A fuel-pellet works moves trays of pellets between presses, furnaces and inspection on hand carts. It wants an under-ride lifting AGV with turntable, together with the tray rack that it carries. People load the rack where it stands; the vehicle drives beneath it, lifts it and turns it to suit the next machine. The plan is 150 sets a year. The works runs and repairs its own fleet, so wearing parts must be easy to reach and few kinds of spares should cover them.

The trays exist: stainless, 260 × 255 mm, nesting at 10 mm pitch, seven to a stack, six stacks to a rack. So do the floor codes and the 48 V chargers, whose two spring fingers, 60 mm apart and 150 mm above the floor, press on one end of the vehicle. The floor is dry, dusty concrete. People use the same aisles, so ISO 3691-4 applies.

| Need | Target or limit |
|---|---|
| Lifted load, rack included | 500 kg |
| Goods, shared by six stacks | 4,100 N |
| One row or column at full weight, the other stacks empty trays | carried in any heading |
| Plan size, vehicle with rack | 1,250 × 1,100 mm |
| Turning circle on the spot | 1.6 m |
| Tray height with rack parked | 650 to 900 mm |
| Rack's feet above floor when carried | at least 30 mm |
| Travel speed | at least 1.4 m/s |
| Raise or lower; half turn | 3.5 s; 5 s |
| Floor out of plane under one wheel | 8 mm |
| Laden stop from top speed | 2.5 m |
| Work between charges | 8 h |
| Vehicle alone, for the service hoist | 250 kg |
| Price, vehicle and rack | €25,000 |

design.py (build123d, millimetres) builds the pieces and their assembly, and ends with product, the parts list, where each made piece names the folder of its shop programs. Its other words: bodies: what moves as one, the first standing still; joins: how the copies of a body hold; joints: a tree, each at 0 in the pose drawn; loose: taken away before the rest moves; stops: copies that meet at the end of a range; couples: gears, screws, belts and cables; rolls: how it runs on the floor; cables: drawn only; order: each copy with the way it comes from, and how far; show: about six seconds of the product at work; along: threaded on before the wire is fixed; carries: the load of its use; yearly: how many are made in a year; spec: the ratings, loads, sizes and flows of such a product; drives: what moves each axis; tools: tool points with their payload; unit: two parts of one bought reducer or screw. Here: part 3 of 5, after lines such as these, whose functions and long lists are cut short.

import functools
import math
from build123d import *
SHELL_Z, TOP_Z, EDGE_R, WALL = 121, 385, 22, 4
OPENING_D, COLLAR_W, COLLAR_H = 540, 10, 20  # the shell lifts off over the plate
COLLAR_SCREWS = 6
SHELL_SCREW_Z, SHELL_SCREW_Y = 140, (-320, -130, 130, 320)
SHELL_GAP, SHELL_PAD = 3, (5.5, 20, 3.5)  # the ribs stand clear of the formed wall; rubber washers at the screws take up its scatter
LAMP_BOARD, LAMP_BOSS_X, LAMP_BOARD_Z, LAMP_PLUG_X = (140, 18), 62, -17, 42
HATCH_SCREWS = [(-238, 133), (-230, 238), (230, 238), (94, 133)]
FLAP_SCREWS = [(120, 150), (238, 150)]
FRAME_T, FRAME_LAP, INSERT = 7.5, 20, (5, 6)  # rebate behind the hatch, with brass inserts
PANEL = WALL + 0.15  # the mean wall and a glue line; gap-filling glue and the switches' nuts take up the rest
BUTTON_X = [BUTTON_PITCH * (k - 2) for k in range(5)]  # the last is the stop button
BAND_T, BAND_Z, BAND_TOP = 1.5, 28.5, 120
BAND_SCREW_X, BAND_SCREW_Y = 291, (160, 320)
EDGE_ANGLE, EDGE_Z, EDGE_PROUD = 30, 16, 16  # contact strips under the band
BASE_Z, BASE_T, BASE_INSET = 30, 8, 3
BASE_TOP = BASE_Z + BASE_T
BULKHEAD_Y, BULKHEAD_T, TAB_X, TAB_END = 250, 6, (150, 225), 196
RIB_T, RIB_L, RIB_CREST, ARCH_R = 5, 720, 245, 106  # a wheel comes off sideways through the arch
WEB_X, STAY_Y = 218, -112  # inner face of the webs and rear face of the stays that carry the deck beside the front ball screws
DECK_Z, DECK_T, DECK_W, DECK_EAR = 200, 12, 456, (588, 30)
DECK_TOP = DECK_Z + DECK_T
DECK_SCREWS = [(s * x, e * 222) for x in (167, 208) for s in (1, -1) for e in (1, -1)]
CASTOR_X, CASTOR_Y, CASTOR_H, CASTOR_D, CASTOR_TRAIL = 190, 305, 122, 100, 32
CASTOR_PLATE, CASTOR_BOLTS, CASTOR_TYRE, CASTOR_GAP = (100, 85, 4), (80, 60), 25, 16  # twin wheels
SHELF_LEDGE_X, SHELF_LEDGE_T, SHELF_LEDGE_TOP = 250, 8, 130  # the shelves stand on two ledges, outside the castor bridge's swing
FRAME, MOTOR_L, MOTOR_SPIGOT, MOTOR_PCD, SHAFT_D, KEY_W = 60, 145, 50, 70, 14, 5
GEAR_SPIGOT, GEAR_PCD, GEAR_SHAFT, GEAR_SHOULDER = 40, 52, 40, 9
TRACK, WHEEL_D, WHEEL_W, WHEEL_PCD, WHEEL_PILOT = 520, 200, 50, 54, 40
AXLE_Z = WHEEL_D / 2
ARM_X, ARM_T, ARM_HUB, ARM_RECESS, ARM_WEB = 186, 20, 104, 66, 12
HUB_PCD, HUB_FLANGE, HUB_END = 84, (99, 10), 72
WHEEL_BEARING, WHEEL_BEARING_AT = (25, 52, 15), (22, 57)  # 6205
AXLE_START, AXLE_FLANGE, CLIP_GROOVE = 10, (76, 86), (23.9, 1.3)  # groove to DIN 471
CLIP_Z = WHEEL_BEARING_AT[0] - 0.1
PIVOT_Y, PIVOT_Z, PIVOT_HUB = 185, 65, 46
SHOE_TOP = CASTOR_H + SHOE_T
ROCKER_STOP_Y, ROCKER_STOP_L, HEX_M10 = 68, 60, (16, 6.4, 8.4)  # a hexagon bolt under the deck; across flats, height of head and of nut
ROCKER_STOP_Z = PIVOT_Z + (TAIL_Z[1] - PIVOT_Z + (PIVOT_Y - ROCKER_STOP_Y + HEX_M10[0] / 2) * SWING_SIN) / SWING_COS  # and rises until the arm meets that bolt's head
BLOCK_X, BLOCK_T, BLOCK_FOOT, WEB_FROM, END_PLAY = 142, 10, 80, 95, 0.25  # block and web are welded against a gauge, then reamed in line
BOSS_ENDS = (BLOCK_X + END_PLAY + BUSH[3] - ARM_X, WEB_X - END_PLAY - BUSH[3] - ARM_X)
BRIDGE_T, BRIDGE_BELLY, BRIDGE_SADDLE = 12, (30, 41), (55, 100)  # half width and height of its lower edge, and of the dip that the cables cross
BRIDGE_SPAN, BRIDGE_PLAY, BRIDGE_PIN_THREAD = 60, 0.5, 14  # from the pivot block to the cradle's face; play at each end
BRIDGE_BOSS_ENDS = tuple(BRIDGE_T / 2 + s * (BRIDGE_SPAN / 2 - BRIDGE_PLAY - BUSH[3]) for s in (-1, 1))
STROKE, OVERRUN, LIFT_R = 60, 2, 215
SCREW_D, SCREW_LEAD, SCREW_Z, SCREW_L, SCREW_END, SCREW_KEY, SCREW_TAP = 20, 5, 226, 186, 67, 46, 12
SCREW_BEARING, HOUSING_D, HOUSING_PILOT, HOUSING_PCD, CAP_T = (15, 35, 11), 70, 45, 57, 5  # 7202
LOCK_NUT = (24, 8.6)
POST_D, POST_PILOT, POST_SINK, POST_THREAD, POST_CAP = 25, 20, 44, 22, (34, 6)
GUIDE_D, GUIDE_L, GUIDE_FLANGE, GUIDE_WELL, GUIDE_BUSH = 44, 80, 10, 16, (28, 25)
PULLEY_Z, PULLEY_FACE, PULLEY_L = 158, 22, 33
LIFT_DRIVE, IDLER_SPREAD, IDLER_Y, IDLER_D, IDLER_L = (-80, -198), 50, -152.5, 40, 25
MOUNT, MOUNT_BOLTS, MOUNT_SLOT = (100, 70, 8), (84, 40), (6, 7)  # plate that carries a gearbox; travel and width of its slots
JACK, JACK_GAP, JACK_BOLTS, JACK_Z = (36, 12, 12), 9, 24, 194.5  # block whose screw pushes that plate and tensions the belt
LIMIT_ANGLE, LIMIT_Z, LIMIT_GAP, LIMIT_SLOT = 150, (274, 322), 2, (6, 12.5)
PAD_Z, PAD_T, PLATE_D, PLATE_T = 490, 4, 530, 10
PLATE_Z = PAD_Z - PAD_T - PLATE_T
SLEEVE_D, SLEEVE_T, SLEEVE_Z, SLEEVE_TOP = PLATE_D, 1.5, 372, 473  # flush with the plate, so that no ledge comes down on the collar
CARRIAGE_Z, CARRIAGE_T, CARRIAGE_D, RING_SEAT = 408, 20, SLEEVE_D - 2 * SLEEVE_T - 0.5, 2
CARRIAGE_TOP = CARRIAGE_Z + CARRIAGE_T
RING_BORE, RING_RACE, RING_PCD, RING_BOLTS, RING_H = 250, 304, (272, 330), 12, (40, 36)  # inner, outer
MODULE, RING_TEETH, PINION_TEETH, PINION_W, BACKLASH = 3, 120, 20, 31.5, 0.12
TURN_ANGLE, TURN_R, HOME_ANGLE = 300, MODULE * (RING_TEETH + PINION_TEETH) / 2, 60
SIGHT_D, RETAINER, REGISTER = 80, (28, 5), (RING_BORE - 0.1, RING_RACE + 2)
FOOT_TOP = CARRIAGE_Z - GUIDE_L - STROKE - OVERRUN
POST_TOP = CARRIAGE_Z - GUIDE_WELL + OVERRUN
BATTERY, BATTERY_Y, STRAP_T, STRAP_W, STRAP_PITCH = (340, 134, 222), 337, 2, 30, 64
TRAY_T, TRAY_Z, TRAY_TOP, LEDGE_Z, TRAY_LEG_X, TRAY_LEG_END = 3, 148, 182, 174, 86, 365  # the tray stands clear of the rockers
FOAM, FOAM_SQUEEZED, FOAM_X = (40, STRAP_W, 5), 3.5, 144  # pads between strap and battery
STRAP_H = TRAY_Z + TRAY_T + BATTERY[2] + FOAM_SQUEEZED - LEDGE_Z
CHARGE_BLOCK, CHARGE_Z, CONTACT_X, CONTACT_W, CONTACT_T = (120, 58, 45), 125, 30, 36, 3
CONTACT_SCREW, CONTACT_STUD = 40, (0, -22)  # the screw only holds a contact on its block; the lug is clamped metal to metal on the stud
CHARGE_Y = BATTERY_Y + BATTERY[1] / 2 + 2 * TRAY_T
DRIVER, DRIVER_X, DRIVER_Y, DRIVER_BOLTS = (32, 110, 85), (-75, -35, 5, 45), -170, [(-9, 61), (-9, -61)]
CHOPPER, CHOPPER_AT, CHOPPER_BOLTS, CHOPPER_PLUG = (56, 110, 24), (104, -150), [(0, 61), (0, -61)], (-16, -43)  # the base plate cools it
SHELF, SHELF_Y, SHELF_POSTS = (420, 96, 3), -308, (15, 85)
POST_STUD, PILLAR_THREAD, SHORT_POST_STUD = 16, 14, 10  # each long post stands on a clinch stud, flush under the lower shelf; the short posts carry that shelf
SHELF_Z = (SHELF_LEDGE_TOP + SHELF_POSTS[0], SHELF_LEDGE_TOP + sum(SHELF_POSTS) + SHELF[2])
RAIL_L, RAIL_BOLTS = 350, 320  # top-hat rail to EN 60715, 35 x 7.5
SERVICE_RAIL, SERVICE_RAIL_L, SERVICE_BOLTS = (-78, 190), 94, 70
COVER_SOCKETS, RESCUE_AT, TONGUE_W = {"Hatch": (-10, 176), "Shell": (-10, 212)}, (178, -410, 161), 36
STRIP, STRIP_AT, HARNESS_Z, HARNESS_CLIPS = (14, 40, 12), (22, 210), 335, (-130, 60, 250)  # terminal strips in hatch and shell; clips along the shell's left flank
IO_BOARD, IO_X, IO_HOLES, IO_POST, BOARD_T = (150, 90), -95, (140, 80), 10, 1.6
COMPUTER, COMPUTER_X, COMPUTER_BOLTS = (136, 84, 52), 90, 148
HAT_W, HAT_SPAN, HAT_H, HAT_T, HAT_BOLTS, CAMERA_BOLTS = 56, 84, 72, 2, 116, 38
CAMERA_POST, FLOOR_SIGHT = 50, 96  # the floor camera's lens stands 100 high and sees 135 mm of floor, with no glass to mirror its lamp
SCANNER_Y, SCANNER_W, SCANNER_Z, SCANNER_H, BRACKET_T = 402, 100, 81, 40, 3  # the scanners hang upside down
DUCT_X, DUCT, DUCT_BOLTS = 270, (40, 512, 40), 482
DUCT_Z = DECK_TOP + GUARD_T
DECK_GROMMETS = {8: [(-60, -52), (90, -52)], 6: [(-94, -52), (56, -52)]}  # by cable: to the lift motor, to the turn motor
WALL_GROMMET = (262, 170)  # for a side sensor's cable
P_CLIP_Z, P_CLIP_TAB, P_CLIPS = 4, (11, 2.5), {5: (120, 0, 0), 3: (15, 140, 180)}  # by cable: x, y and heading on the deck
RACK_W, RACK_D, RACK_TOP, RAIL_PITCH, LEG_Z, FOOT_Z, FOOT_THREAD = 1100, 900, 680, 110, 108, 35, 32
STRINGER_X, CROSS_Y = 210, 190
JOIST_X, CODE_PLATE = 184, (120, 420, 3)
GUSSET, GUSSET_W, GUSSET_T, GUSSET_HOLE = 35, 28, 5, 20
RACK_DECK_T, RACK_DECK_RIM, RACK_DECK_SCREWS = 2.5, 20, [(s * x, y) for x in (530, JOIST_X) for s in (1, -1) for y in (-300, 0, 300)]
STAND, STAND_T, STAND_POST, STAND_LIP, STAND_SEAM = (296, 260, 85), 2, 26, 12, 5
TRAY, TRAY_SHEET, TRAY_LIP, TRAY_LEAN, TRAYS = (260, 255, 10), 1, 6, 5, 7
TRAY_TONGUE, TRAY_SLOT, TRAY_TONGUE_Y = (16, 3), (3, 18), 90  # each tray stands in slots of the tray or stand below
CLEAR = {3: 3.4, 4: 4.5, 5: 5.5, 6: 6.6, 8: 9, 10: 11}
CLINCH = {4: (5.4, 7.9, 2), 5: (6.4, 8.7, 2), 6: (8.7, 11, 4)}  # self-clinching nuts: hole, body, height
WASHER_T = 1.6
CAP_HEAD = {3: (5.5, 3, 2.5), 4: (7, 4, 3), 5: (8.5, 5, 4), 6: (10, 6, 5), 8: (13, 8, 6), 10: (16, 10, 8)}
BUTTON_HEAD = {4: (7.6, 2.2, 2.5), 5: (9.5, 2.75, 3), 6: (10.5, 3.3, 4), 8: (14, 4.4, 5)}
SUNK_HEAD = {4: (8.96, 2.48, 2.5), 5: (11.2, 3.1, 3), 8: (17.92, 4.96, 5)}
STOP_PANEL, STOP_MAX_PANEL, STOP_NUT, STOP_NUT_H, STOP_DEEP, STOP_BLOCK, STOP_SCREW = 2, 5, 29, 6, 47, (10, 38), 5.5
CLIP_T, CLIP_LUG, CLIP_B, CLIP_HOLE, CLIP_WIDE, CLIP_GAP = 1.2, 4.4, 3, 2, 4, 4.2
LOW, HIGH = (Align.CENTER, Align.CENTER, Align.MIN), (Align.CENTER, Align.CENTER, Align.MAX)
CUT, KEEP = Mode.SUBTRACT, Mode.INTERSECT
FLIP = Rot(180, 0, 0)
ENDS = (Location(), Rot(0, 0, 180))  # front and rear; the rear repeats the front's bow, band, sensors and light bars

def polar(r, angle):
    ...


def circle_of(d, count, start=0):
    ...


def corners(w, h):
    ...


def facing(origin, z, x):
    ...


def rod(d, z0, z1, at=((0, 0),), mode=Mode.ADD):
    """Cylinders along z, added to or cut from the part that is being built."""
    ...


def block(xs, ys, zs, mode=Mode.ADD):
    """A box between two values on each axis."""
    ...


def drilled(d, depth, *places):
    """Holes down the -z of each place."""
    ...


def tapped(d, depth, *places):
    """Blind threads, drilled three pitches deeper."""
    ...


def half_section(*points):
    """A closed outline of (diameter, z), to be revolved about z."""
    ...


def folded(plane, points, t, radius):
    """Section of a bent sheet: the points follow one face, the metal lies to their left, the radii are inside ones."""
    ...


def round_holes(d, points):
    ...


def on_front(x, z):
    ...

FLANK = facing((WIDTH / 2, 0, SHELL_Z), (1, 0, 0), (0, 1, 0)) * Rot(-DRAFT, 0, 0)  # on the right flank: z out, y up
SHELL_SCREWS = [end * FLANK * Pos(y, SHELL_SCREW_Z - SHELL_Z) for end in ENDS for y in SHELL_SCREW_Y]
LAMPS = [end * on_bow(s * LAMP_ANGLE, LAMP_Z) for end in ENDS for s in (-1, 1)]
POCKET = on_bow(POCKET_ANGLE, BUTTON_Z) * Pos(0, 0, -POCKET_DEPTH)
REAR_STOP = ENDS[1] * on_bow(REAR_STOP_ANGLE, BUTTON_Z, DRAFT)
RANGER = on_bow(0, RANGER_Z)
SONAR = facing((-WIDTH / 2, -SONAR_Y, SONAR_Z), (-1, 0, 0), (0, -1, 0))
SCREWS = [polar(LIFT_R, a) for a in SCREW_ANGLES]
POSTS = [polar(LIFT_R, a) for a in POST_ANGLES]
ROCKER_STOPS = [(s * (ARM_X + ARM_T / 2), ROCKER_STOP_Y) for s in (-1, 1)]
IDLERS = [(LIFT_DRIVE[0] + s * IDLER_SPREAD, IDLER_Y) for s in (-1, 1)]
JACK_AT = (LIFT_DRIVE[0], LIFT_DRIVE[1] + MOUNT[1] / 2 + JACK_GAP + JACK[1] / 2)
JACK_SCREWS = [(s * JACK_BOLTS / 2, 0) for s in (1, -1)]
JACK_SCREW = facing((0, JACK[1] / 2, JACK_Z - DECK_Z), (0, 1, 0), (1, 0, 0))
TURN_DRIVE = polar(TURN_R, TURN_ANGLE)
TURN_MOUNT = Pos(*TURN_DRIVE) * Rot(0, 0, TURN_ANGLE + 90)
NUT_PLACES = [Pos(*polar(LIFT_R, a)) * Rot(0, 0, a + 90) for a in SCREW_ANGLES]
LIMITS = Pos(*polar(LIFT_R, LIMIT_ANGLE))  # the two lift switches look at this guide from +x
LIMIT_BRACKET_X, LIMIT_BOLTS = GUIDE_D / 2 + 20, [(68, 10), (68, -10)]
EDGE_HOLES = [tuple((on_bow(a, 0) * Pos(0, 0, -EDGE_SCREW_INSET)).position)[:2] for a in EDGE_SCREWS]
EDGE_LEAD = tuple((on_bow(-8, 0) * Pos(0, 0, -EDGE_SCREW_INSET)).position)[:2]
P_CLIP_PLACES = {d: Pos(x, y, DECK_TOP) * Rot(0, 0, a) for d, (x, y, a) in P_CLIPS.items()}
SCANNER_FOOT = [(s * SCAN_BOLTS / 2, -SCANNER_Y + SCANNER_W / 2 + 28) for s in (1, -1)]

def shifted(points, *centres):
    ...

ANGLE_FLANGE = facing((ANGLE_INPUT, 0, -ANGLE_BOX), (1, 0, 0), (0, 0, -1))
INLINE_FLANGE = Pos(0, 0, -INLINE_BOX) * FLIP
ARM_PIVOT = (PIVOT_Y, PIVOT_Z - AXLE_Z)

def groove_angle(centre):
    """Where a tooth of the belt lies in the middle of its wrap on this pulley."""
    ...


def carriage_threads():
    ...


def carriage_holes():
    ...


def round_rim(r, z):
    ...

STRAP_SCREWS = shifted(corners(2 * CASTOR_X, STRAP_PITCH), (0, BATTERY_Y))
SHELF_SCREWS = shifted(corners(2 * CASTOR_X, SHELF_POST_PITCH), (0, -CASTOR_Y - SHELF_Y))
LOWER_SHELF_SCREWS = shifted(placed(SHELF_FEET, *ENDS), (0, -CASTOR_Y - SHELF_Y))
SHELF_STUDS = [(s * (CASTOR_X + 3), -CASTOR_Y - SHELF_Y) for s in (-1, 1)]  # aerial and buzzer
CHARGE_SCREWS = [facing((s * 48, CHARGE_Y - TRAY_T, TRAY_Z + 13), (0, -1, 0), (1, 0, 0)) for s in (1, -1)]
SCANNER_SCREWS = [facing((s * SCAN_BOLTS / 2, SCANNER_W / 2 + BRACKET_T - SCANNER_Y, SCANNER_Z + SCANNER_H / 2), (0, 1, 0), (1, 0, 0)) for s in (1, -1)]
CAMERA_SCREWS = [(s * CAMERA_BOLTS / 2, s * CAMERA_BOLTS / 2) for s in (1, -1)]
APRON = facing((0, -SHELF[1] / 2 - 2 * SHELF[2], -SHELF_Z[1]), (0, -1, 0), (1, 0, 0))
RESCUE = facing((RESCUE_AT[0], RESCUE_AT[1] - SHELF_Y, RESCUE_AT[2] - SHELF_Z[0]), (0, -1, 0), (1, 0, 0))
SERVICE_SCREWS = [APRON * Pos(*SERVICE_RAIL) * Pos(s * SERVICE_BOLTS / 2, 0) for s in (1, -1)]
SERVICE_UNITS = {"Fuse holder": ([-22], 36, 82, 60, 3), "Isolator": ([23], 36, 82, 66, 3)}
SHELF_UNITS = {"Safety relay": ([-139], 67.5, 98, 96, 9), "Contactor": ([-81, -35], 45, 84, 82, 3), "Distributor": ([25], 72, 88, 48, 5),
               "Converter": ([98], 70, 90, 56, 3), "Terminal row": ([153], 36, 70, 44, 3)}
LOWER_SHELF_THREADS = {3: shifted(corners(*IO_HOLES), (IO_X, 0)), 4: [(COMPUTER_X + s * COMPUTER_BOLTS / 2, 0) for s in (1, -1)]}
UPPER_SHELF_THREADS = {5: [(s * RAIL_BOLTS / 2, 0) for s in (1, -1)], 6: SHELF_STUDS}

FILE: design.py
def make_gusset():
    """The corner is the origin; its soles lie along x and y."""
    with BuildPart() as gusset:
        with BuildSketch():
            Polygon((0, 0), (GUSSET, 0), (GUSSET, GUSSET_T), (GUSSET_T, GUSSET), (0, GUSSET), align=None)
        extrude(amount=GUSSET_W / 2, both=True)
        block((GUSSET_T, GUSSET), (GUSSET_T, GUSSET), (3 - GUSSET_W / 2, GUSSET_W / 2 - 3), CUT)
        drilled(CLEAR[8], GUSSET_T, Pos(GUSSET_HOLE, GUSSET_T) * Rot(-90, 0, 0), Pos(GUSSET_T, GUSSET_HOLE) * Rot(0, 90, 0))
    return gusset.part


def make_slot_nut(d):
    """Its shoulders, on z = 0, bear under the slot's lips."""
    side = [(3.9, 1.2), (3.9, 0), (6.75, 0), (6.75, -4), (4.35, -6.4)]
    with BuildPart() as nut:
        with BuildSketch(Plane.YZ.offset(-8)):
            Polygon(*side, *[(-x, y) for x, y in side[::-1]], align=None)
        extrude(amount=22)
        rod(d, -7, 2, mode=CUT)
    return nut.part


def make_levelling_foot():
    with BuildPart() as foot:
        revolve(half_section((0, 0), (50, 0), (50, 4), (42, 10), (22, 19), (12, 21), (12, 99), (10, 100), (0, 100)), Axis.Z)
        with BuildSketch(Plane.XY.offset(19)):
            RegularPolygon(7, 6, major_radius=False)
        extrude(amount=8)
    return foot.part


def make_rack_deck():
    x, y, h, t = RACK_W / 2, RACK_D / 2, RACK_DECK_RIM, RACK_DECK_T
    with BuildPart() as deck:
        extrude(folded(Plane.XZ, [(-x, h), (-x, 0), (x, 0), (x, h)], t, t), amount=y - 2 * t, both=True)
        extrude(folded(Plane.YZ, [(-y, h), (-y, 0), (y, 0), (y, h)], t, t), amount=x - 2 * t - 1, both=True)
        rod(CLEAR[6], 0, t, RACK_DECK_SCREWS, CUT)
    return deck.part


CODE_SCREWS = [(0, s * CROSS_Y) for s in (1, -1)]


def make_code_plate():
    with BuildPart() as plate:
        with BuildSketch():
            RectangleRounded(*CODE_PLATE[:2], 5)
            round_holes(CLEAR[6], CODE_SCREWS)
        extrude(amount=CODE_PLATE[2])
    return plate.part


TRAY_TONGUES = corners(TRAY[0] - 2 * TRAY_LEAN - TRAY_SHEET, 2 * TRAY_TONGUE_Y)


def tray_slots(top, t):
    with Locations(*[(x, y, top) for x, y in TRAY_TONGUES]):
        Box(*TRAY_SLOT, t, align=HIGH, mode=CUT)


def make_stand():
    x, y, h, t = STAND[0] / 2, STAND[1] / 2, STAND[2], STAND_T
    with BuildPart() as stand:
        extrude(folded(Plane.XZ, [(x, 0), (x, h), (-x, h), (-x, 0)], t, t), amount=y - 2 * t, both=True)
        for s in (1, -1):  # corner posts
            post = [(s * (x - STAND_POST), -s * y), (s * x, -s * y), (s * x, s * y), (s * (x - STAND_POST), s * y)]
            extrude(folded(Plane.XY, post, t, t), amount=h - 2 * t - 1)
        lips = [(y, h - STAND_LIP), (y, h), (-y, h), (-y, h - STAND_LIP)]
        extrude(folded(Plane.YZ, lips, t, t), amount=x - STAND_POST - 1, both=True)
        block((-x, x), (-STAND_SEAM / 2, STAND_SEAM / 2), (0, h - STAND_LIP), CUT)  # a slit down the middle of each side
        tray_slots(h, t)
    return stand.part


def make_tray():
    x, y, h, t = TRAY[0] / 2, TRAY[1] / 2, TRAY[2], TRAY_SHEET
    with BuildPart() as tray:
        extrude(folded(Plane.XZ, [(x - TRAY_LEAN, 0), (x, h), (-x, h), (TRAY_LEAN - x, 0)], t, t), amount=y - 2 * t, both=True)
        extrude(folded(Plane.YZ, [(y, h - TRAY_LIP), (y, h), (-y, h), (-y, h - TRAY_LIP)], t, t), amount=x - TRAY_LEAN - 1, both=True)
        with Locations(*[(a, b, -TRAY_TONGUE[1]) for a, b in TRAY_TONGUES]):
            Box(t, TRAY_TONGUE[0], TRAY_TONGUE[1] + t, align=LOW)
        tray_slots(h, t)
    return tray.part


# ---------------------------------------------------------------- standard parts


def socket(key, top, depth):
    with BuildSketch(Plane.XY.offset(top)) as hexagon:
        RegularPolygon(key / 2, 6, major_radius=False)
    extrude(hexagon.sketch, amount=-depth, mode=CUT)


def shank(d, length):
    return (0, -length), (d - 1.2, -length), (d, 0.6 - length)


def make_cap_screw(d, length):
    head, h, key = CAP_HEAD[d]
    with BuildPart() as screw:
        revolve(half_section(*shank(d, length), (d, 0), (head, 0), (head, 0.9 * h), (head - 0.2 * h, h), (0, h)), Axis.Z)
        socket(key, h, 0.55 * h)
    return screw.part

def make_button_screw(d, length):
    head, h, key = BUTTON_HEAD[d]
    with BuildPart() as screw:
        revolve(half_section(*shank(d, length), (d, 0), (head, 0), (head, 0.15 * h), (0.85 * head, 0.5 * h), (1.25 * key, h), (0, h)), Axis.Z)
        socket(key, h, 0.6 * h)
    return screw.part


def make_sunk_screw(d, length):
    head, h, key = SUNK_HEAD[d]
    with BuildPart() as screw:
        revolve(half_section(*shank(d, length), (d, -h), (head, 0), (0, 0)), Axis.Z)
        socket(key, 0, 0.7 * h)
    return screw.part


def make_hexagon_bolt(d, length, flats, height):
    with BuildPart() as bolt:
        with BuildSketch():
            RegularPolygon(flats / 2, 6, major_radius=False)
        extrude(amount=height)
        revolve(half_section(*shank(d, length), (d, 0), (0, 0)), Axis.Z)
    return bolt.part


def make_tapping_screw():
    with BuildPart() as screw:
        revolve(half_section((0, -9.5), (0.6, -9.5), (2.9, -7.2), (2.9, 0), (5.5, 0), (5.5, 1.4), (3.6, 2.4), (0, 2.4)), Axis.Z)
        for size in ((3, 0.7), (0.7, 3)):
            with Locations((0, 0, 2.4)):
                Box(*size, 1.4, align=HIGH, mode=CUT)
    return screw.part


def make_nut(d, flats, height):
    with BuildPart() as nut:
        with BuildSketch():
            RegularPolygon(flats / 2, 6, major_radius=False)
            Circle(d / 2, mode=CUT)
        extrude(amount=height)
    return nut.part


def make_clinch_nut(d):
    shank, body, height = CLINCH[d]
    with BuildPart() as nut:
        revolve(half_section((d, -0.9), (shank, -0.9), (shank, 0), (body, 0), (body, height), (d, height)), Axis.Z)
    return nut.part


def make_insert():
    with BuildPart() as insert:
        rod(INSERT[0], -INSERT[1], 0)
        Hole(2)
    return insert.part


def make_tube(bore, d, length):
    with BuildPart() as tube:
        rod(d, 0, length)
        Hole(bore / 2)
    return tube.part


def make_clinch_stud(d, length):
    with BuildPart() as stud:
        revolve(half_section((0, 0), (d, 0), (d, length - 0.6), (d - 1.2, length), (0, length)), Axis.Z)
    return stud.part


def make_standoff(d, flats, length, stud):
    with BuildPart() as standoff:
        with BuildSketch():
            RegularPolygon(flats / 2, 6, major_radius=False)
        extrude(amount=length)
        rod(d, -stud, 0)
        rod(d, length - 2 * d, length, mode=CUT)
    return standoff.part


def make_long_post():
    length = SHELF_POSTS[1]
    with BuildPart() as post:
        with BuildSketch():
            RegularPolygon(5, 6, major_radius=False)
        extrude(amount=length)
        tapped(6, PILLAR_THREAD, Pos(0, 0, length), FLIP)
    return post.part


def make_circlip():
    inner, across = CLIP_GROOVE[0] / 2, (CLIP_GAP + CLIP_WIDE) / 2
    with BuildPart() as ring:
        with BuildSketch() as flat:
            with Locations((0, 0.2 * CLIP_B)):
                Circle(inner + 0.8 * CLIP_B)  # off centre: the ring thins toward its lugs
            with Locations((-across, -0.6 * inner), (across, -0.6 * inner)):
                Rectangle(CLIP_WIDE, inner + CLIP_LUG, align=(Align.CENTER, Align.MAX))
            Circle(inner + CLIP_LUG, mode=KEEP)
            Circle(inner, mode=CUT)
            Rectangle(CLIP_GAP, inner + 2 * CLIP_LUG, align=(Align.CENTER, Align.MAX), mode=CUT)
            fillet(flat.vertices(), 0.15 * CLIP_B)
            down = math.sqrt((inner + CLIP_LUG - CLIP_HOLE) ** 2 - across**2)
            round_holes(CLIP_HOLE, [(-across, -down), (across, -down)])
        extrude(amount=CLIP_T)
    return ring.part


# ---------------------------------------------------------------- where each copy stands, and the order in which it goes in

PLACES, BODIES, JOINS, ORDER, FASTENERS = {}, {"chassis": []}, [], [], {}
UP, DOWN = (0, 0, 1), (0, 0, -1)
STANDARDS = {"Cap": "ISO4762", "Button": "ISO7380", "Sunk": "ISO10642"}  # screws in metal are set with medium thread locker


def put(piece, body, *places):
    """Sets copies of a piece on a body, and gives their names."""
    known = PLACES.setdefault(piece, [])
    names = [f"{piece}-{len(known) + k + 1}" for k in range(len(places))]
    known.extend(places)
    BODIES.setdefault(body, []).extend(names)
    return names


def way(place, local=UP):
    return tuple(round(v, 5) + 0 for v in (place * Pos(*local)).position - place.position)


def point(place, *local):
    return tuple(round(v, 2) + 0 for v in (place * Pos(*local)).position)


def fit(steps, names, side=None, travel=0, **how):
    """One step of the order: these copies come in from that side."""
    steps.append({"put": names, **({"from": side, "travel": travel} if side else {}), **how})
    return names


def group(steps, name, parts, side, travel):
    """Parts that are built on the bench first and go in as one."""
    steps.append({"group": name, "steps": parts})
    fit(steps, ["@" + name], side, travel)


def screws(steps, kind, d, length, body, places, piece=None, travel=0, aside=0, drop=0):
    """aside: they are first brought in so far along their own x; drop: and before that from so far above."""
    piece = piece or f"{kind} screw M{d}x{length}"
    FASTENERS[piece] = f"{STANDARDS[kind]} M{d}x{length}"
    sides = {}
    for name, place in zip(put(piece, body, *places), places):
        sides.setdefault((way(place, (0, 0, length + 1)), way(place, (aside, 0, 0))) if aside else way(place), []).append(name)
    for side, names in sides.items():
        if aside:
            fit(steps, names, path=[*side, (0, 0, drop)] if drop else side)
        else:
            fit(steps, names, side, travel or length + 1)


def washered(steps, d, length, body, places):
    fit(steps, put(f"Washer M{d}", body, *places), way(places[0]), 5)
    screws(steps, "Cap", d, length, body, [p * Pos(0, 0, WASHER_T) for p in places])


def spots(place, points, z=0, under=False):
    """Places for screws at these points of a face; under: they come from below."""
    return [place * Pos(x, y, z) * (FLIP if under else Location()) for x, y in points]


def join(how, names, other):
    JOINS.extend([name, other, how] for name in names)
    return names


def gearmotor(kind, face, flange, clocked, carrier, output, rotor, turned=0):
    """A motor on its gearbox: gives the steps on the bench; the copies' names go into UNITS."""
    motor, steps = face * flange * FLIP * Rot(0, 0, clocked), []
    box = put(f"{kind} gearbox", carrier, face) + put(f"{kind} gearbox output", output, face * Rot(0, 0, turned)) + put(f"{kind} gearbox input", rotor, motor)
    fit(steps, box)
    drive = fit(steps, put("Motor", carrier, motor) + put("Motor rotor", rotor, motor), way(motor, DOWN), 35)
    screws(steps, "Cap", 4, 16, carrier, spots(motor, circle_of(MOTOR_PCD, 4, 45), -8, True))
    UNITS[rotor] = {"on": carrier, "motor": motor, "by": drive, "gears": [box[2], box[1]]}
    return steps


UNITS, HERE = {}, Location()
DRIVES = {"left": facing((-ARM_X, 0, AXLE_Z), (-1, 0, 0), (0, 1, 0)), "right": facing((ARM_X, 0, AXLE_Z), (1, 0, 0), (0, 1, 0))}
CASTORS = [(x, y, "bridge" if y < 0 else "right arm" if x > 0 else "left arm") for x, y in corners(2 * CASTOR_X, 2 * CASTOR_Y)]
PIVOTS = {"left": DRIVES["left"] * Pos(ARM_PIVOT[0], -ARM_PIVOT[1]), "right": DRIVES["right"] * Pos(*ARM_PIVOT)}
BRIDGE_PIVOT = facing((0, -CASTOR_Y, PIVOT_Z), (0, -1, 0), (1, 0, 0))
BRIDGE_BLOCK = BRIDGE_PIVOT * Pos(0, 0, -BRIDGE_SPAN / 2 - BLOCK_T)  # on the rear face of the third pivot block


def lengthwise(s, x, t):
    """The place of a flat plate that stands along the vehicle, with its inner face x off the middle on side s."""
    return Location(Plane.YZ.offset(s * x - (s < 0) * t))


def build_chassis():
    """MIG welded in a fixture."""
    (base,) = fit(ORDER, put("Base plate", "chassis", Pos(0, 0, BASE_Z)))
    walls = join("weld", fit(ORDER, put("Bulkhead", "chassis", *ENDS), UP, 170), base)
    legs = []
    for s, end in zip((1, -1), ENDS):
        web = fit(ORDER, put("Deck web", "chassis", lengthwise(s, WEB_X, BULKHEAD_T)), (0, 1, 0), 65)
        stay = fit(ORDER, put("Deck stay", "chassis", facing((0, STAY_Y - (s < 0) * BULKHEAD_T, 0), (0, -s, 0), (s, 0, 0))), UP, 170)
        outer = fit(ORDER, put("Pivot web", "chassis", lengthwise(s, WEB_X, BLOCK_T)), (0, -1, 0), 65)
        inner = fit(ORDER, put("Pivot block", "chassis", lengthwise(s, BLOCK_X - BLOCK_T, BLOCK_T)), UP, 170)
        leg = fit(ORDER, put("Tray leg", "chassis", lengthwise(s, TRAY_LEG_X, BULKHEAD_T)), UP, 170)
        rib = fit(ORDER, put("Side rib", "chassis", end * FLANK * Pos(0, 0, -WALL - SHELL_GAP - RIB_T)), way(end, (1, 0, 0)), 20)
        ledge = fit(ORDER, put("Shelf ledge", "chassis", Pos(0, -CASTOR_Y, SHELF_LEDGE_TOP - SHELF_LEDGE_T) * end), (0, -1, 0), 110)
        join("weld", (*rib, walls[1]), *ledge)
        for part, others in ((web, (walls[1],)), (stay, (*web, *rib)), (outer, (walls[0],)), (inner, ()), (leg, (walls[0],)), (rib, walls)):
            for other in (base, *others):
                join("weld", part, other)
        legs += leg
    join("weld", fit(ORDER, put("Pivot block", "chassis", BRIDGE_BLOCK * Pos(-PIVOT_Y, -PIVOT_Z)), UP, 170), base)
    join("weld", (base, walls[1]), *fit(ORDER, put("Bridge cradle", "chassis", HERE), UP, 170))
    bench = []
    (tray,) = fit(bench, put("Battery tray", "chassis", HERE))
    join("press", fit(bench, put("Clinch nut M6", "chassis", *spots(HERE, STRAP_SCREWS, LEDGE_Z - TRAY_T, True)), DOWN, 5), tray)
    group(ORDER, "battery tray", bench, UP, 60)
    join("weld", legs, tray)
    for wall, end in zip(walls, ENDS):
        at = end * facing((WALL_GROMMET[0], BULKHEAD_Y + BULKHEAD_T, WALL_GROMMET[1]), (0, 1, 0), (1, 0, 0))
        join("snap", fit(ORDER, put("Sensor cable grommet", "chassis", at), way(at), 10), wall)
    join("snap", fit(ORDER, put("Edge trim", "chassis", Location(Plane.XZ.offset(BULKHEAD_Y))), (0, -1, 0), 10), walls[1])
    join("press", fit(ORDER, put("Lead bush", "chassis", *[end * Pos(*EDGE_LEAD, BASE_TOP) for end in ENDS]), UP, 10), base)


def build_bridge():
    """Lowered into its cradle and pinned from the front, with grease; the retainer's screw is driven through the bulkhead's cable window."""
    bench, body, ahead, back = [], "bridge", way(BRIDGE_PIVOT), way(BRIDGE_PIVOT, DOWN)
    at = BRIDGE_PIVOT * Pos(0, 0, -BRIDGE_T / 2)
    (plate,) = fit(bench, put("Castor bridge", body, at))
    (boss,) = join("weld", fit(bench, put("Bridge boss", body, at), back, 40), plate)
    for end in ENDS:
        join("weld", fit(bench, put("Bridge shoe", body, Pos(0, -CASTOR_Y, CASTOR_H) * end * Pos(CASTOR_X, 0)), way(end, (1, 0, 0)), 50), plate)
    for seat in (at * Pos(0, 0, BRIDGE_BOSS_ENDS[0]), at * Pos(0, 0, BRIDGE_BOSS_ENDS[1]) * FLIP):
        join("press", fit(bench, put("Pivot bush", body, seat), way(seat, DOWN), 22), boss)
    group(ORDER, "bridge", bench, UP, 210)
    fit(ORDER, put("Bridge pin", "chassis", BRIDGE_BLOCK * Pos(0, 0, BLOCK_T)), ahead, 90)
    fit(ORDER, put("Retainer", "chassis", BRIDGE_BLOCK * FLIP), back, 20)
    screws(ORDER, "Sunk", 5, 16, "chassis", [BRIDGE_BLOCK * FLIP * Pos(0, 0, RETAINER[1])])


def build_castors():
    """Bolted on from below: the front pair to the bridge, the rear pair to the rockers."""
    for k, (x, y, body) in enumerate(CASTORS, 1):
        parts = put("Castor plate", body, Pos(x, y)) + put("Castor fork", f"castor fork {k}", Pos(x, y))
        for n, at in castor_wheels(k):
            parts += put("Castor wheel", f"castor wheel {n}", Pos(*at) * Rot(0, 90, 0))
        fit(ORDER, parts, DOWN, CASTOR_H)
        screws(ORDER, "Cap", 8, 16, body, spots(Pos(x, y), corners(*CASTOR_BOLTS), CASTOR_H - CASTOR_PLATE[2], True))


def castor_wheels(k):
    """Numbers and centres of a castor's twin wheels."""
    x, y, _ = CASTORS[k - 1]
    return [(2 * k - (s < 0), (x + s * (CASTOR_GAP + CASTOR_TYRE) / 2, y + CASTOR_TRAIL, CASTOR_D / 2)) for s in (-1, 1)]


def build_drive_unit(side, at):
    """The rocker slides in from the rear and is pinned; the gearmotor comes from inside, hub and wheel through the side rib's arch."""
    arm, wheel, out, back, pivot = f"{side} arm", f"{side} wheel", way(at), way(at, DOWN), PIVOTS[side]
    rocker, hub = [], []
    (plate,) = fit(rocker, put("Swing arm" if side == "right" else "Left swing arm", arm, at))
    (boss,) = join("weld", fit(rocker, put("Pivot boss", arm, pivot), back, 35), plate)
    shoe = Pos(CASTOR_X, CASTOR_Y, CASTOR_H) if side == "right" else Pos(-CASTOR_X, CASTOR_Y, SHOE_TOP) * Rot(0, 180, 0)
    join("weld", fit(rocker, put("Castor shoe", arm, shoe), (0, 1, 0), 50), plate)
    for seat in (pivot * Pos(0, 0, BOSS_ENDS[0]), pivot * Pos(0, 0, BOSS_ENDS[1]) * FLIP):
        join("press", fit(rocker, put("Pivot bush", arm, seat), way(seat, DOWN), 22), boss)
    group(ORDER, f"{side} rocker", rocker, (0, 1, 0), 530)
    fit(ORDER, put("Pivot pin", "chassis", pivot * Pos(0, 0, BLOCK_X - ARM_X)), out, 180)
    cap = pivot * Pos(0, 0, BLOCK_X - BLOCK_T - ARM_X) * FLIP
    fit(ORDER, put("Post cap", "chassis", cap), back, 10)
    screws(ORDER, "Cap", 10, 25, "chassis", [cap * Pos(0, 0, POST_CAP[1])])
    ORDER.append({"group": f"{side} gearmotor", "steps": gearmotor("Wheel", at, ANGLE_FLANGE, 0, arm, wheel, f"{side} rotor")})
    fit(ORDER, [f"@{side} gearmotor"], path=[way(at, (0, 0, -45)), (0, 0, 180)])
    screws(ORDER, "Cap", 5, 20, arm, spots(at, circle_of(GEAR_PCD, 4, 45), ARM_WEB))
    (housing,) = fit(hub, put("Wheel housing", arm, at))
    inner = []
    for z, mouth in zip(WHEEL_BEARING_AT[::-1], (out, back)):
        if inner:
            fit(hub, put("Bearing spacer", wheel, at), back, 45)
        rings = put("Wheel bearing outer", arm, at * Pos(0, 0, z)) + put("Wheel bearing inner", wheel, at * Pos(0, 0, z))
        join("press", fit(hub, rings, mouth, 22)[:1], housing)
        inner.append(rings[1])
    (axle,) = fit(hub, put("Axle", wheel, at), out, 65)
    join("press", inner, axle)
    join("snap", fit(hub, put("Circlip", wheel, at * Pos(0, 0, CLIP_Z - CLIP_T - 0.02) * Rot(0, 0, 90)), back, 14), axle)
    group(ORDER, f"{side} hub", hub, out, 125)
    screws(ORDER, "Cap", 8, 25, arm, spots(at, circle_of(HUB_PCD, 4, 45), ARM_T + HUB_FLANGE[1]), travel=85)
    fit(ORDER, put("Wheel centre", wheel, at) + put("Wheel tread", wheel, at), out, 80)
    screws(ORDER, "Cap", 8, 20, wheel, spots(at, circle_of(WHEEL_PCD, 6), AXLE_FLANGE[1] + 10))


def build_camera(steps, body, at):
    bench = []
    fit(bench, put("Camera bracket", body, at))
    fit(bench, put("Code camera", body, at * Pos(0, 0, HAT_H - HAT_T)), way(at, DOWN), 90)
    screws(bench, "Cap", 4, 8, body, spots(at, CAMERA_SCREWS, HAT_H))
    group(steps, f"{body} camera", bench, way(at), 170)
    screws(steps, "Cap", 5, 10, body, spots(at, [(0, s * HAT_BOLTS / 2) for s in (1, -1)], HAT_T))


def build_floor_electrics():
    fit(ORDER, put("Camera post", "chassis", *[Pos(0, s * HAT_BOLTS / 2, BASE_TOP) for s in (1, -1)]), UP, 10)
    build_camera(ORDER, "chassis", Pos(0, 0, BASE_TOP + CAMERA_POST))
    drivers = [Pos(x, DRIVER_Y, BASE_TOP) for x in DRIVER_X]
    fit(ORDER, put("Servo drive", "chassis", *drivers), UP, 170)
    screws(ORDER, "Cap", 4, 10, "chassis", [p for at in drivers for p in spots(at, DRIVER_BOLTS, 3)])
    chopper = Pos(*CHOPPER_AT, BASE_TOP)
    fit(ORDER, put("Brake chopper", "chassis", chopper), UP, 170)
    screws(ORDER, "Cap", 4, 10, "chassis", spots(chopper, CHOPPER_BOLTS, 3))
    for k, end in enumerate(ENDS, 1):
        bench = []
        fit(bench, put("Scanner bracket", "chassis", end))
        fit(bench, put("Laser scanner", "chassis", end), way(end, (0, -1, 0)), 20)
        screws(bench, "Cap", 5, 10, "chassis", [end * p for p in SCANNER_SCREWS])
        group(ORDER, f"scanner {k}", bench, way(end, (0, -1, 0)), 160)
        feet = [foot * outward for foot, outward in zip(spots(end, SCANNER_FOOT, BASE_TOP + BRACKET_T), ENDS)]
        screws(ORDER, "Cap", 5, 10, "chassis", feet, aside=30)
        fit(ORDER, put("Contact strip", "chassis", end), DOWN, 35)
        screws(ORDER, "Button", 4, 16, "chassis", spots(end, EDGE_HOLES, EDGE_Z + 4, True))


def build_pulley(steps, piece, body, at, bore):
    """Keyed, and drawn against its shaft's shoulder by a retainer and an end screw."""
    fit(steps, put(piece, body, at) + put(f"{piece} set screw", body, at * Pos(0, bore / 2 + 8.01, PULLEY_L - 4) * Rot(-90, 0, 0)), DOWN, 45)
    fit(steps, put("Retainer", body, at * FLIP), DOWN, 10)
    screws(steps, "Sunk", 5, 16, body, [at * FLIP * Pos(0, 0, RETAINER[1])])


def build_switch(steps, body, face, clamped):
    """An inductive switch, set between two nuts; clamped: the faces that they bear on, behind its own."""
    fit(steps, put("Inductive switch", body, face), way(face, DOWN), 85)
    fit(steps, put("Switch nut", body, face * Pos(0, 0, -clamped[0])), way(face), clamped[0] + 1)
    fit(steps, put("Switch nut", body, face * Pos(0, 0, -clamped[1] - 6)), way(face, DOWN), 82 - clamped[1])


def build_lift():
    """Built on the bench. The carriage lies on its lower stops while the nuts are run up to it and screwed tight;
    the belt goes on last, so that the three nuts stand level within one tooth, 0.08 mm either way."""
    steps = []
    (deck,) = fit(steps, put("Lift deck", "chassis", Pos(0, 0, DECK_Z)))
    for piece, d in (("Motor cable grommet", 8), ("Encoder cable grommet", 6)):
        join("snap", fit(steps, put(piece, "chassis", *spots(HERE, DECK_GROMMETS[d], DECK_TOP)), UP, 16), deck)
    for d, at in P_CLIP_PLACES.items():
        fit(steps, put(f"P-clip {d}", "chassis", at), UP, 10)
        screws(steps, "Button", 4, 10, "chassis", [at * Pos(0, *P_CLIP_TAB)])
    for k, centre in enumerate(ROCKER_STOPS, 1):  # set to a gauge, and locked
        bench, at = [], Pos(*centre)
        fit(bench, put("Rocker stop", "chassis", at * Pos(0, 0, ROCKER_STOP_Z + HEX_M10[1]) * FLIP))
        fit(bench, put("Nut M10", "chassis", at * Pos(0, 0, DECK_Z - HEX_M10[2])), UP, 22)
        group(steps, f"rocker stop {k}", bench, DOWN, 15)
    jack = Pos(*JACK_AT, DECK_Z)
    fit(steps, put("Jack block", "chassis", jack), DOWN, 15)
    screws(steps, "Cap", 5, 20, "chassis", spots(jack, JACK_SCREWS, DECK_T))
    for k, (centre, nut) in enumerate(zip(SCREWS, NUT_PLACES), 1):
        at, body = Pos(*centre), f"ball screw {k}"
        turned = at * Rot(0, 0, groove_angle(centre))
        (housing,) = fit(steps, put("Screw housing", "chassis", at * Pos(0, 0, DECK_TOP)), UP, 15)
        inner = []
        for n in (2, 1):
            seat = at * Pos(0, 0, SCREW_Z - n * SCREW_BEARING[2])
            rings = put("Screw bearing outer", "chassis", seat) + put("Screw bearing inner", body, seat)
            join("press", fit(steps, rings, UP, 25)[:1], housing)  # a push fit that the cap holds
            inner.append(rings[1])
        fit(steps, put("Bearing cap", "chassis", at * Pos(0, 0, SCREW_Z)), UP, 10)
        screws(steps, "Cap", 6, 30, "chassis", spots(at, circle_of(HOUSING_PCD, 4, 45), SCREW_Z + CAP_T))
        unit = put("Ball screw", body, turned * Pos(0, 0, SCREW_Z)) + put("Ball nut", "carriage", nut * Pos(0, 0, CARRIAGE_Z))
        join("press", inner, fit(steps, unit, UP, 80)[0])  # a push fit that the lock nut holds
        fit(steps, put("Lock nut", body, at * Pos(0, 0, SCREW_Z - 2 * SCREW_BEARING[2] - LOCK_NUT[1])), DOWN, 50)
        fit(steps, put("Key", body, turned * Pos(3.5, 0, SCREW_Z - SCREW_KEY)), way(turned, (1, 0, 0)), 10)
        build_pulley(steps, "Screw pulley", body, turned * Pos(0, 0, PULLEY_Z), 12)
    mount = Pos(*LIFT_DRIVE, DECK_Z) * FLIP
    fit(steps, put("Lift drive plate", "chassis", mount), DOWN, 15)
    slots = spots(HERE, shifted(corners(*MOUNT_BOLTS), LIFT_DRIVE), DECK_TOP)
    washered(steps, 6, 20, "chassis", slots)
    face, angle = facing((*LIFT_DRIVE, DECK_Z), DOWN, (0, 1, 0)), groove_angle(LIFT_DRIVE)
    group(steps, "lift gearmotor", gearmotor("Lift", face, ANGLE_FLANGE, 90, "chassis", "lift pulley", "lift rotor", 90 - angle), UP, 60)
    screws(steps, "Sunk", 5, 16, "chassis", spots(mount, circle_of(GEAR_PCD, 4, 45), MOUNT[2]))
    build_pulley(steps, "Drive pulley", "lift pulley", Pos(*LIFT_DRIVE, PULLEY_Z) * Rot(0, 0, angle), SHAFT_D)
    for k, centre in enumerate(IDLERS, 1):
        at = Pos(*centre, PULLEY_Z)
        fit(steps, put("Idler spacer", "chassis", at * Pos(0, 0, IDLER_L)), DOWN, 45)
        fit(steps, put("Idler core", "chassis", at) + put("Idler roller", f"idler {k}", at), DOWN, 30)
        washered(steps, 8, 55, "chassis", [at * FLIP])
    posts = [Pos(*p) for p in POSTS]
    fit(steps, put("Post foot", "chassis", *[p * Pos(0, 0, DECK_TOP) for p in posts]), UP, 15)
    fit(steps, put("Guide post", "chassis", *[p * Pos(0, 0, FOOT_TOP - POST_SINK) for p in posts]), UP, 50)
    fit(steps, put("Post cap", "chassis", *[p * Pos(0, 0, DECK_Z) * FLIP for p in posts]), DOWN, 45)
    screws(steps, "Cap", 10, 45, "chassis", [p * Pos(0, 0, DECK_Z - POST_CAP[1]) * FLIP for p in posts])
    bench = []
    fit(bench, put("Limit bracket", "chassis", LIMITS))
    for z in LIMIT_Z:
        behind = LIMIT_BRACKET_X - GUIDE_D / 2 - LIMIT_GAP
        build_switch(bench, "chassis", LIMITS * facing((GUIDE_D / 2 + LIMIT_GAP, 0, z), (-1, 0, 0), (0, 1, 0)), (behind, behind + BRACKET_T))
    group(steps, "limit switches", bench, (1, 0, 0), 40)
    screws(steps, "Cap", 5, 12, "chassis", spots(LIMITS, LIMIT_BOLTS, DECK_TOP + BRACKET_T))
    fit(steps, put("Wheel guard", "chassis", *[end * Pos(0, 0, DECK_TOP) for end in ENDS]), UP, 20)
    ducts = [Pos(s * DUCT_X, 0, DUCT_Z) for s in (-1, 1)]
    fit(steps, put("Cable duct", "chassis", *ducts), UP, 210)
    screws(steps, "Button", 4, 10, "chassis", spots(HERE, corners(2 * DUCT_X, DUCT_BOLTS), DUCT_Z + 2))
    fit(steps, put("Cable duct lid", "chassis", *ducts), UP, 170)
    build_carriage(steps)
    fit(steps, put("Belt", "chassis", Pos(0, 0, PULLEY_Z + 2.5)), in_place="threaded")  # laid over the pulleys' free ends with the drive slid back
    screws(steps, "Cap", 5, 25, "chassis", [jack * JACK_SCREW * Pos(0, 0, 25 - JACK[1] - JACK_GAP)])
    group(ORDER, "lift", steps, UP, 100)
    washered(ORDER, 6, 20, "chassis", spots(HERE, DECK_SCREWS, DECK_TOP))


def build_carriage(lift):
    steps, body = [], "carriage"
    fit(steps, put("Carriage", body, Pos(0, 0, CARRIAGE_Z)))
    for k, centre in enumerate(POSTS, 1):
        bench, at = [], Pos(*centre, CARRIAGE_Z)
        (housing,) = fit(bench, put("Guide housing", body, at))
        for z, mouth in ((-GUIDE_L, DOWN), (-GUIDE_WELL - GUIDE_BUSH[1] - 1, UP)):
            join("press", fit(bench, put("Guide bush", body, at * Pos(0, 0, z)), mouth, 50), housing)
        group(steps, f"guide {k}", bench, DOWN, 10)
        screws(steps, "Cap", 6, 25, body, spots(at, circle_of(HOUSING_PCD, 4, 45), -GUIDE_FLANGE, True))
    build_camera(steps, body, Pos(0, 0, CARRIAGE_Z) * Rot(0, 180, 0))
    fit(steps, put("Turn drive plate", body, TURN_MOUNT * Pos(0, 0, CARRIAGE_TOP)), UP, 10)
    washered(steps, 6, 30, body, spots(TURN_MOUNT, corners(*MOUNT_BOLTS), CARRIAGE_Z, True))  # the backlash is set in the holes' play
    face, mesh = Pos(*TURN_DRIVE, CARRIAGE_TOP), TURN_ANGLE + 180 + 180 / PINION_TEETH
    group(steps, "turn gearmotor", gearmotor("Turn", face, INLINE_FLANGE, 180, body, "pinion", "turn rotor", mesh), DOWN, 70)
    screws(steps, "Sunk", 5, 16, body, spots(face, circle_of(GEAR_PCD, 4, 45), MOUNT[2]))
    fit(steps, put("Pinion", "pinion", face * Pos(0, 0, GEAR_SHOULDER) * Rot(0, 0, mesh)), UP, 40)
    end = face * Pos(0, 0, GEAR_SHOULDER + PINION_W)
    fit(steps, put("Retainer", "pinion", end), UP, 10)
    screws(steps, "Sunk", 5, 16, "pinion", [end * Pos(0, 0, RETAINER[1])])
    seat = CARRIAGE_TOP - RING_SEAT
    fit(steps, put("Slewing ring inner", body, Pos(0, 0, seat)) + put("Slewing ring gear", "turntable", Pos(0, 0, PLATE_Z - RING_H[1])), UP, 55)
    screws(steps, "Cap", 8, 45, body, spots(HERE, carriage_threads()[8], seat + RING_H[0] - 9))
    top = PLATE_Z - LIMIT_GAP
    build_switch(steps, body, Pos(*polar(LIFT_R, HOME_ANGLE), top), (top - CARRIAGE_TOP, top - CARRIAGE_Z))
    group(lift, "carriage", steps, UP, 240)
    screws(lift, "Cap", 6, 30, body, spots(HERE, carriage_holes()[CLEAR[6]], CARRIAGE_TOP))
    fit(lift, put("Post cap", "chassis", *spots(HERE, POSTS, POST_TOP)), UP, 90)
    screws(lift, "Cap", 10, 25, "chassis", spots(HERE, POSTS, POST_TOP + POST_CAP[1]))


LOWER_SHELF, UPPER_SHELF = (Pos(0, SHELF_Y, z) for z in SHELF_Z)
IO_PLACE = LOWER_SHELF * Pos(IO_X, 0, SHELF[2] + IO_POST)
COMPUTER_PLACE = LOWER_SHELF * Pos(COMPUTER_X, 0, SHELF[2])
BATTERY_PLACE = Pos(0, BATTERY_Y, TRAY_Z + TRAY_T)
CONTACTS = [Pos(s * CONTACT_X, CHARGE_Y + CONTACT_SCREW, CHARGE_Z + CHARGE_BLOCK[2]) for s in (1, -1)]
SOCKETS = {name: UPPER_SHELF * APRON * Pos(*p) for name, p in COVER_SOCKETS.items()} | {"Rescue": LOWER_SHELF * RESCUE}
INSIDE_FLANK = ENDS[1] * FLANK * Pos(0, HARNESS_Z - SHELL_Z, -WALL - 0.05) * Rot(0, 180, 0)  # on the shell's left wall: x runs to the rear, z inward


def build_shelf(steps, piece, at, threads):
    (plate,) = fit(steps, put(piece, "chassis", at))
    for d in sorted(threads.keys() & CLINCH):
        join("press", fit(steps, put(f"Clinch nut M{d}", "chassis", *spots(at, threads[d], 0, True)), DOWN, 5), plate)
    return plate


def build_socket(steps, name):
    at = SOCKETS[name]
    fit(steps, put(f"{name} socket", "chassis", at), way(at), 25)
    fit(steps, put(f"{name} socket nut", "chassis", at * Pos(0, 0, -SHELF[2] - 3)), way(at, DOWN), 18)


def build_rail(steps, piece, at, bolts, units):
    (rail,) = fit(steps, put(piece, "chassis", at), way(at), 10)
    screws(steps, "Button", 5, 6, "chassis", spots(at, [(s * bolts / 2, 0) for s in (1, -1)], 1))
    for name, (xs, *_) in units.items():
        join("snap", fit(steps, put(name, "chassis", *[at * Pos(x, 0, 7.5) for x in xs]), way(at), 10), rail)

def build_shelves():
    body, t = "chassis", SHELF[2]
    fit(ORDER, put("Short post", body, *spots(LOWER_SHELF, LOWER_SHELF_SCREWS, -SHELF_POSTS[0])), UP, 15)
    bench = []
    plate = build_shelf(bench, "Lower shelf", LOWER_SHELF, LOWER_SHELF_THREADS)
    join("press", fit(bench, put("Post stud", body, *spots(LOWER_SHELF, SHELF_SCREWS)), DOWN, 20), plate)
    build_socket(bench, "Rescue")
    fit(bench, put("Rescue cap", body, SOCKETS["Rescue"]), way(SOCKETS["Rescue"]), 12)
    fit(bench, put("Board post", body, *spots(LOWER_SHELF, LOWER_SHELF_THREADS[3], t)), UP, 10)
    fit(bench, put("IO board", body, IO_PLACE), UP, 10)
    screws(bench, "Cap", 3, 6, body, spots(IO_PLACE, corners(*IO_HOLES), BOARD_T))
    fit(bench, put("Computer", body, COMPUTER_PLACE), UP, 20)
    screws(bench, "Cap", 4, 8, body, spots(LOWER_SHELF, LOWER_SHELF_THREADS[4], t + 3))
    group(ORDER, "lower shelf", bench, UP, 360)
    screws(ORDER, "Cap", 6, 12, body, spots(LOWER_SHELF, LOWER_SHELF_SCREWS, t))
    fit(ORDER, put("Long post", body, *spots(LOWER_SHELF, SHELF_SCREWS, t)), UP, 15)
    bench = []
    plate = build_shelf(bench, "Upper shelf", UPPER_SHELF, UPPER_SHELF_THREADS)
    join("press", fit(bench, put("Clinch nut M5", body, *[UPPER_SHELF * p * Pos(0, 0, -t) * FLIP for p in SERVICE_SCREWS]), (0, 1, 0), 5), plate)
    for name in COVER_SOCKETS:
        build_socket(bench, name)
    build_rail(bench, "Rail", UPPER_SHELF * Pos(0, 0, t), RAIL_BOLTS, SHELF_UNITS)
    build_rail(bench, "Service rail", UPPER_SHELF * APRON * Pos(*SERVICE_RAIL), SERVICE_BOLTS, SERVICE_UNITS)
    for name, stud in zip(("Aerial", "Buzzer"), SHELF_STUDS):
        fit(bench, put(name, body, UPPER_SHELF * Pos(*stud, t)), UP, 10)
    group(ORDER, "upper shelf", bench, UP, 280)
    screws(ORDER, "Cap", 6, 12, body, spots(UPPER_SHELF, SHELF_SCREWS, t))


def build_battery():
    body = "chassis"
    fit(ORDER, put("Charging block", body, HERE), (0, 1, 0), 10)
    screws(ORDER, "Button", 5, 16, body, CHARGE_SCREWS)
    for k, at in enumerate(CONTACTS, 1):
        bench, stud = [], at * Pos(*CONTACT_STUD)
        (contact,) = fit(bench, put("Charging contact", body, at))
        join("press", fit(bench, put("Clinch stud M5", body, stud), DOWN, 20), contact)
        for piece, z in (("Cable lug", 0), ("Spring washer", 1), ("Nut M5", 2.2)):
            fit(bench, put(piece, body, stud * Pos(0, 0, CONTACT_T + z)), UP, 15)
        group(ORDER, f"contact {k}", bench, UP, 40)
    screws(ORDER, "Button", 5, 16, body, [p * Pos(0, 0, CONTACT_T) for p in CONTACTS])
    fit(ORDER, put("Battery", body, BATTERY_PLACE), UP, 370)
    for k, at in enumerate([Pos(0, y, LEDGE_Z) for x, y in STRAP_SCREWS if x > 0], 1):
        bench = []
        (strap,) = fit(bench, put("Battery strap", body, at))
        join("glue", fit(bench, put("Foam pad", body, *spots(at, [(-FOAM_X, 0), (FOAM_X, 0)], STRAP_H)), DOWN, 10), strap)
        group(ORDER, f"strap {k}", bench, UP, 370)
    screws(ORDER, "Cap", 6, 12, body, spots(HERE, STRAP_SCREWS, LEDGE_Z + STRAP_T))


def build_stop_button(steps, at):
    body = "chassis"
    fit(steps, put("Stop button", body, at) + put("Stop button head", body, at), way(at), 25)
    fit(steps, put("Stop button nut", body, at * Pos(0, 0, STOP_PANEL - PANEL)), way(at, DOWN), 20)
    fit(steps, put("Stop button contacts", body, at), way(at, DOWN), 10)


def build_covers():
    body = "chassis"
    for k, end in enumerate(ENDS, 1):  # each half of the band is stitch welded, then coated
        bench = []
        (band,) = fit(bench, put("Band", body, end))
        for piece in ("Groove liner", "Groove roof"):
            join("weld", fit(bench, put(piece, body, end), way(end, (0, 1, 0)), 480), band)
        group(ORDER, f"band {k}", bench, way(end, (0, -1, 0)), 480)
        screws(ORDER, "Button", 5, 10, body, spots(end, [(s * BAND_SCREW_X, -y) for s in (1, -1) for y in BAND_SCREW_Y], BAND_Z, True))
        for piece, eye, at in (("Range sensor", "window", end * RANGER), ("Side sensor", "face", end * SONAR)):
            join("snap", fit(ORDER, put(piece, body, at) + put(f"{piece} {eye}", body, at), way(at), 20)[:1], band)
    fit(ORDER, put("Sleeve", "carriage", HERE), UP, 110)
    screws(ORDER, "Button", 4, 10, "carriage", round_rim(SLEEVE_D / 2, CARRIAGE_Z + CARRIAGE_T / 2))
    for k, at in enumerate(SHELL_SCREWS):
        pad = fit(ORDER, put("Shell pad", body, at * Pos(0, 0, -WALL - SHELL_GAP)), way(at), 10)
        join("glue", pad, f"Side rib-{k // len(SHELL_SCREW_Y) + 1}")
    bench = []
    (shell,) = fit(bench, put("Shell", body, HERE))
    framed = []
    (frame,) = join("glue", fit(framed, put("Hatch frame", body, HERE)), shell)
    for at in [on_front(*p) for p in HATCH_SCREWS + FLAP_SCREWS]:
        join("press", fit(framed, put("Insert", body, at * Pos(0, 0, -PANEL - 0.3)), way(at), 10), frame)  # melted in, so that the knurl holds
    group(bench, "hatch frame", framed, (0, 1, 0), 60)
    fit(bench, put("Collar", body, Pos(0, 0, TOP_Z)), UP, 10)
    screws(bench, "Button", 4, 12, body, spots(HERE, circle_of(OPENING_D + COLLAR_W, COLLAR_SCREWS, 30), TOP_Z - WALL, True))
    for k, lamp in enumerate(LAMPS, 1):
        light, board = [], lamp * Pos(0, 0, LAMP_BOARD_Z - BOARD_T)
        join("glue", fit(light, put("Lens", body, lamp)), shell)
        fit(light, put("Lamp board", body, board), way(lamp, DOWN), 10)
        fit(light, put("Tapping screw", body, *spots(board, [(s * LAMP_BOSS_X, 0) for s in (1, -1)], 0, True)), way(lamp, DOWN), 11)
        group(bench, f"light bar {k}", light, way(lamp, DOWN), 30)
    build_stop_button(bench, REAR_STOP)
    join("glue", fit(bench, put("Terminal strip", body, INSIDE_FLANK * Pos(-BULKHEAD_Y, 0)), way(INSIDE_FLANK), 15), shell)
    join("glue", fit(bench, put("Harness clip", body, *[INSIDE_FLANK * Pos(y, 0) for y in HARNESS_CLIPS]), way(INSIDE_FLANK), 15), shell)
    group(ORDER, "shell", bench, UP, 370)
    screws(ORDER, "Sunk", 5, 12, body, SHELL_SCREWS, "Shell screw")
    for name in COVER_SOCKETS:  # through the hatch's opening
        fit(ORDER, put(f"{name} plug", body, SOCKETS[name]), way(SOCKETS[name]), 110)
    bench, buttons = [], [POCKET * Pos(x, 0) for x in BUTTON_X[:-1]]
    (hatch,) = fit(bench, put("Hatch", body, HERE))
    strip = on_front(*STRIP_AT) * Pos(0, 0, -PANEL - 0.1) * Rot(0, 180, 0)
    join("glue", fit(bench, put("Terminal strip", body, strip), way(strip), 15), hatch)
    for at in buttons:
        fit(bench, put("Push button", body, at) + put("Push button cap", body, at), way(at), 50)
    fit(bench, put("Push button nut", body, *[p * Pos(0, 0, -PANEL - 3) for p in buttons]), way(POCKET, DOWN), 40)
    build_stop_button(bench, POCKET * Pos(BUTTON_X[-1], 0))
    group(ORDER, "hatch", bench, way(POCKET), 90)
    fit(ORDER, put("Flap", body, HERE), (0, -1, 0), 90)
    screws(ORDER, "Sunk", 4, 10, body, [on_front(*p) for p in HATCH_SCREWS + FLAP_SCREWS], "Hatch screw")
    (plate,) = fit(ORDER, put("Lifting plate", "turntable", Pos(0, 0, PLATE_Z)), UP, 20)
    screws(ORDER, "Sunk", 8, 25, "turntable", spots(HERE, circle_of(RING_PCD[1], RING_BOLTS), PLATE_Z + PLATE_T))
    join("glue", fit(ORDER, put("Grip pad", "turntable", Pos(0, 0, PAD_Z - PAD_T)), UP, 10), plate)
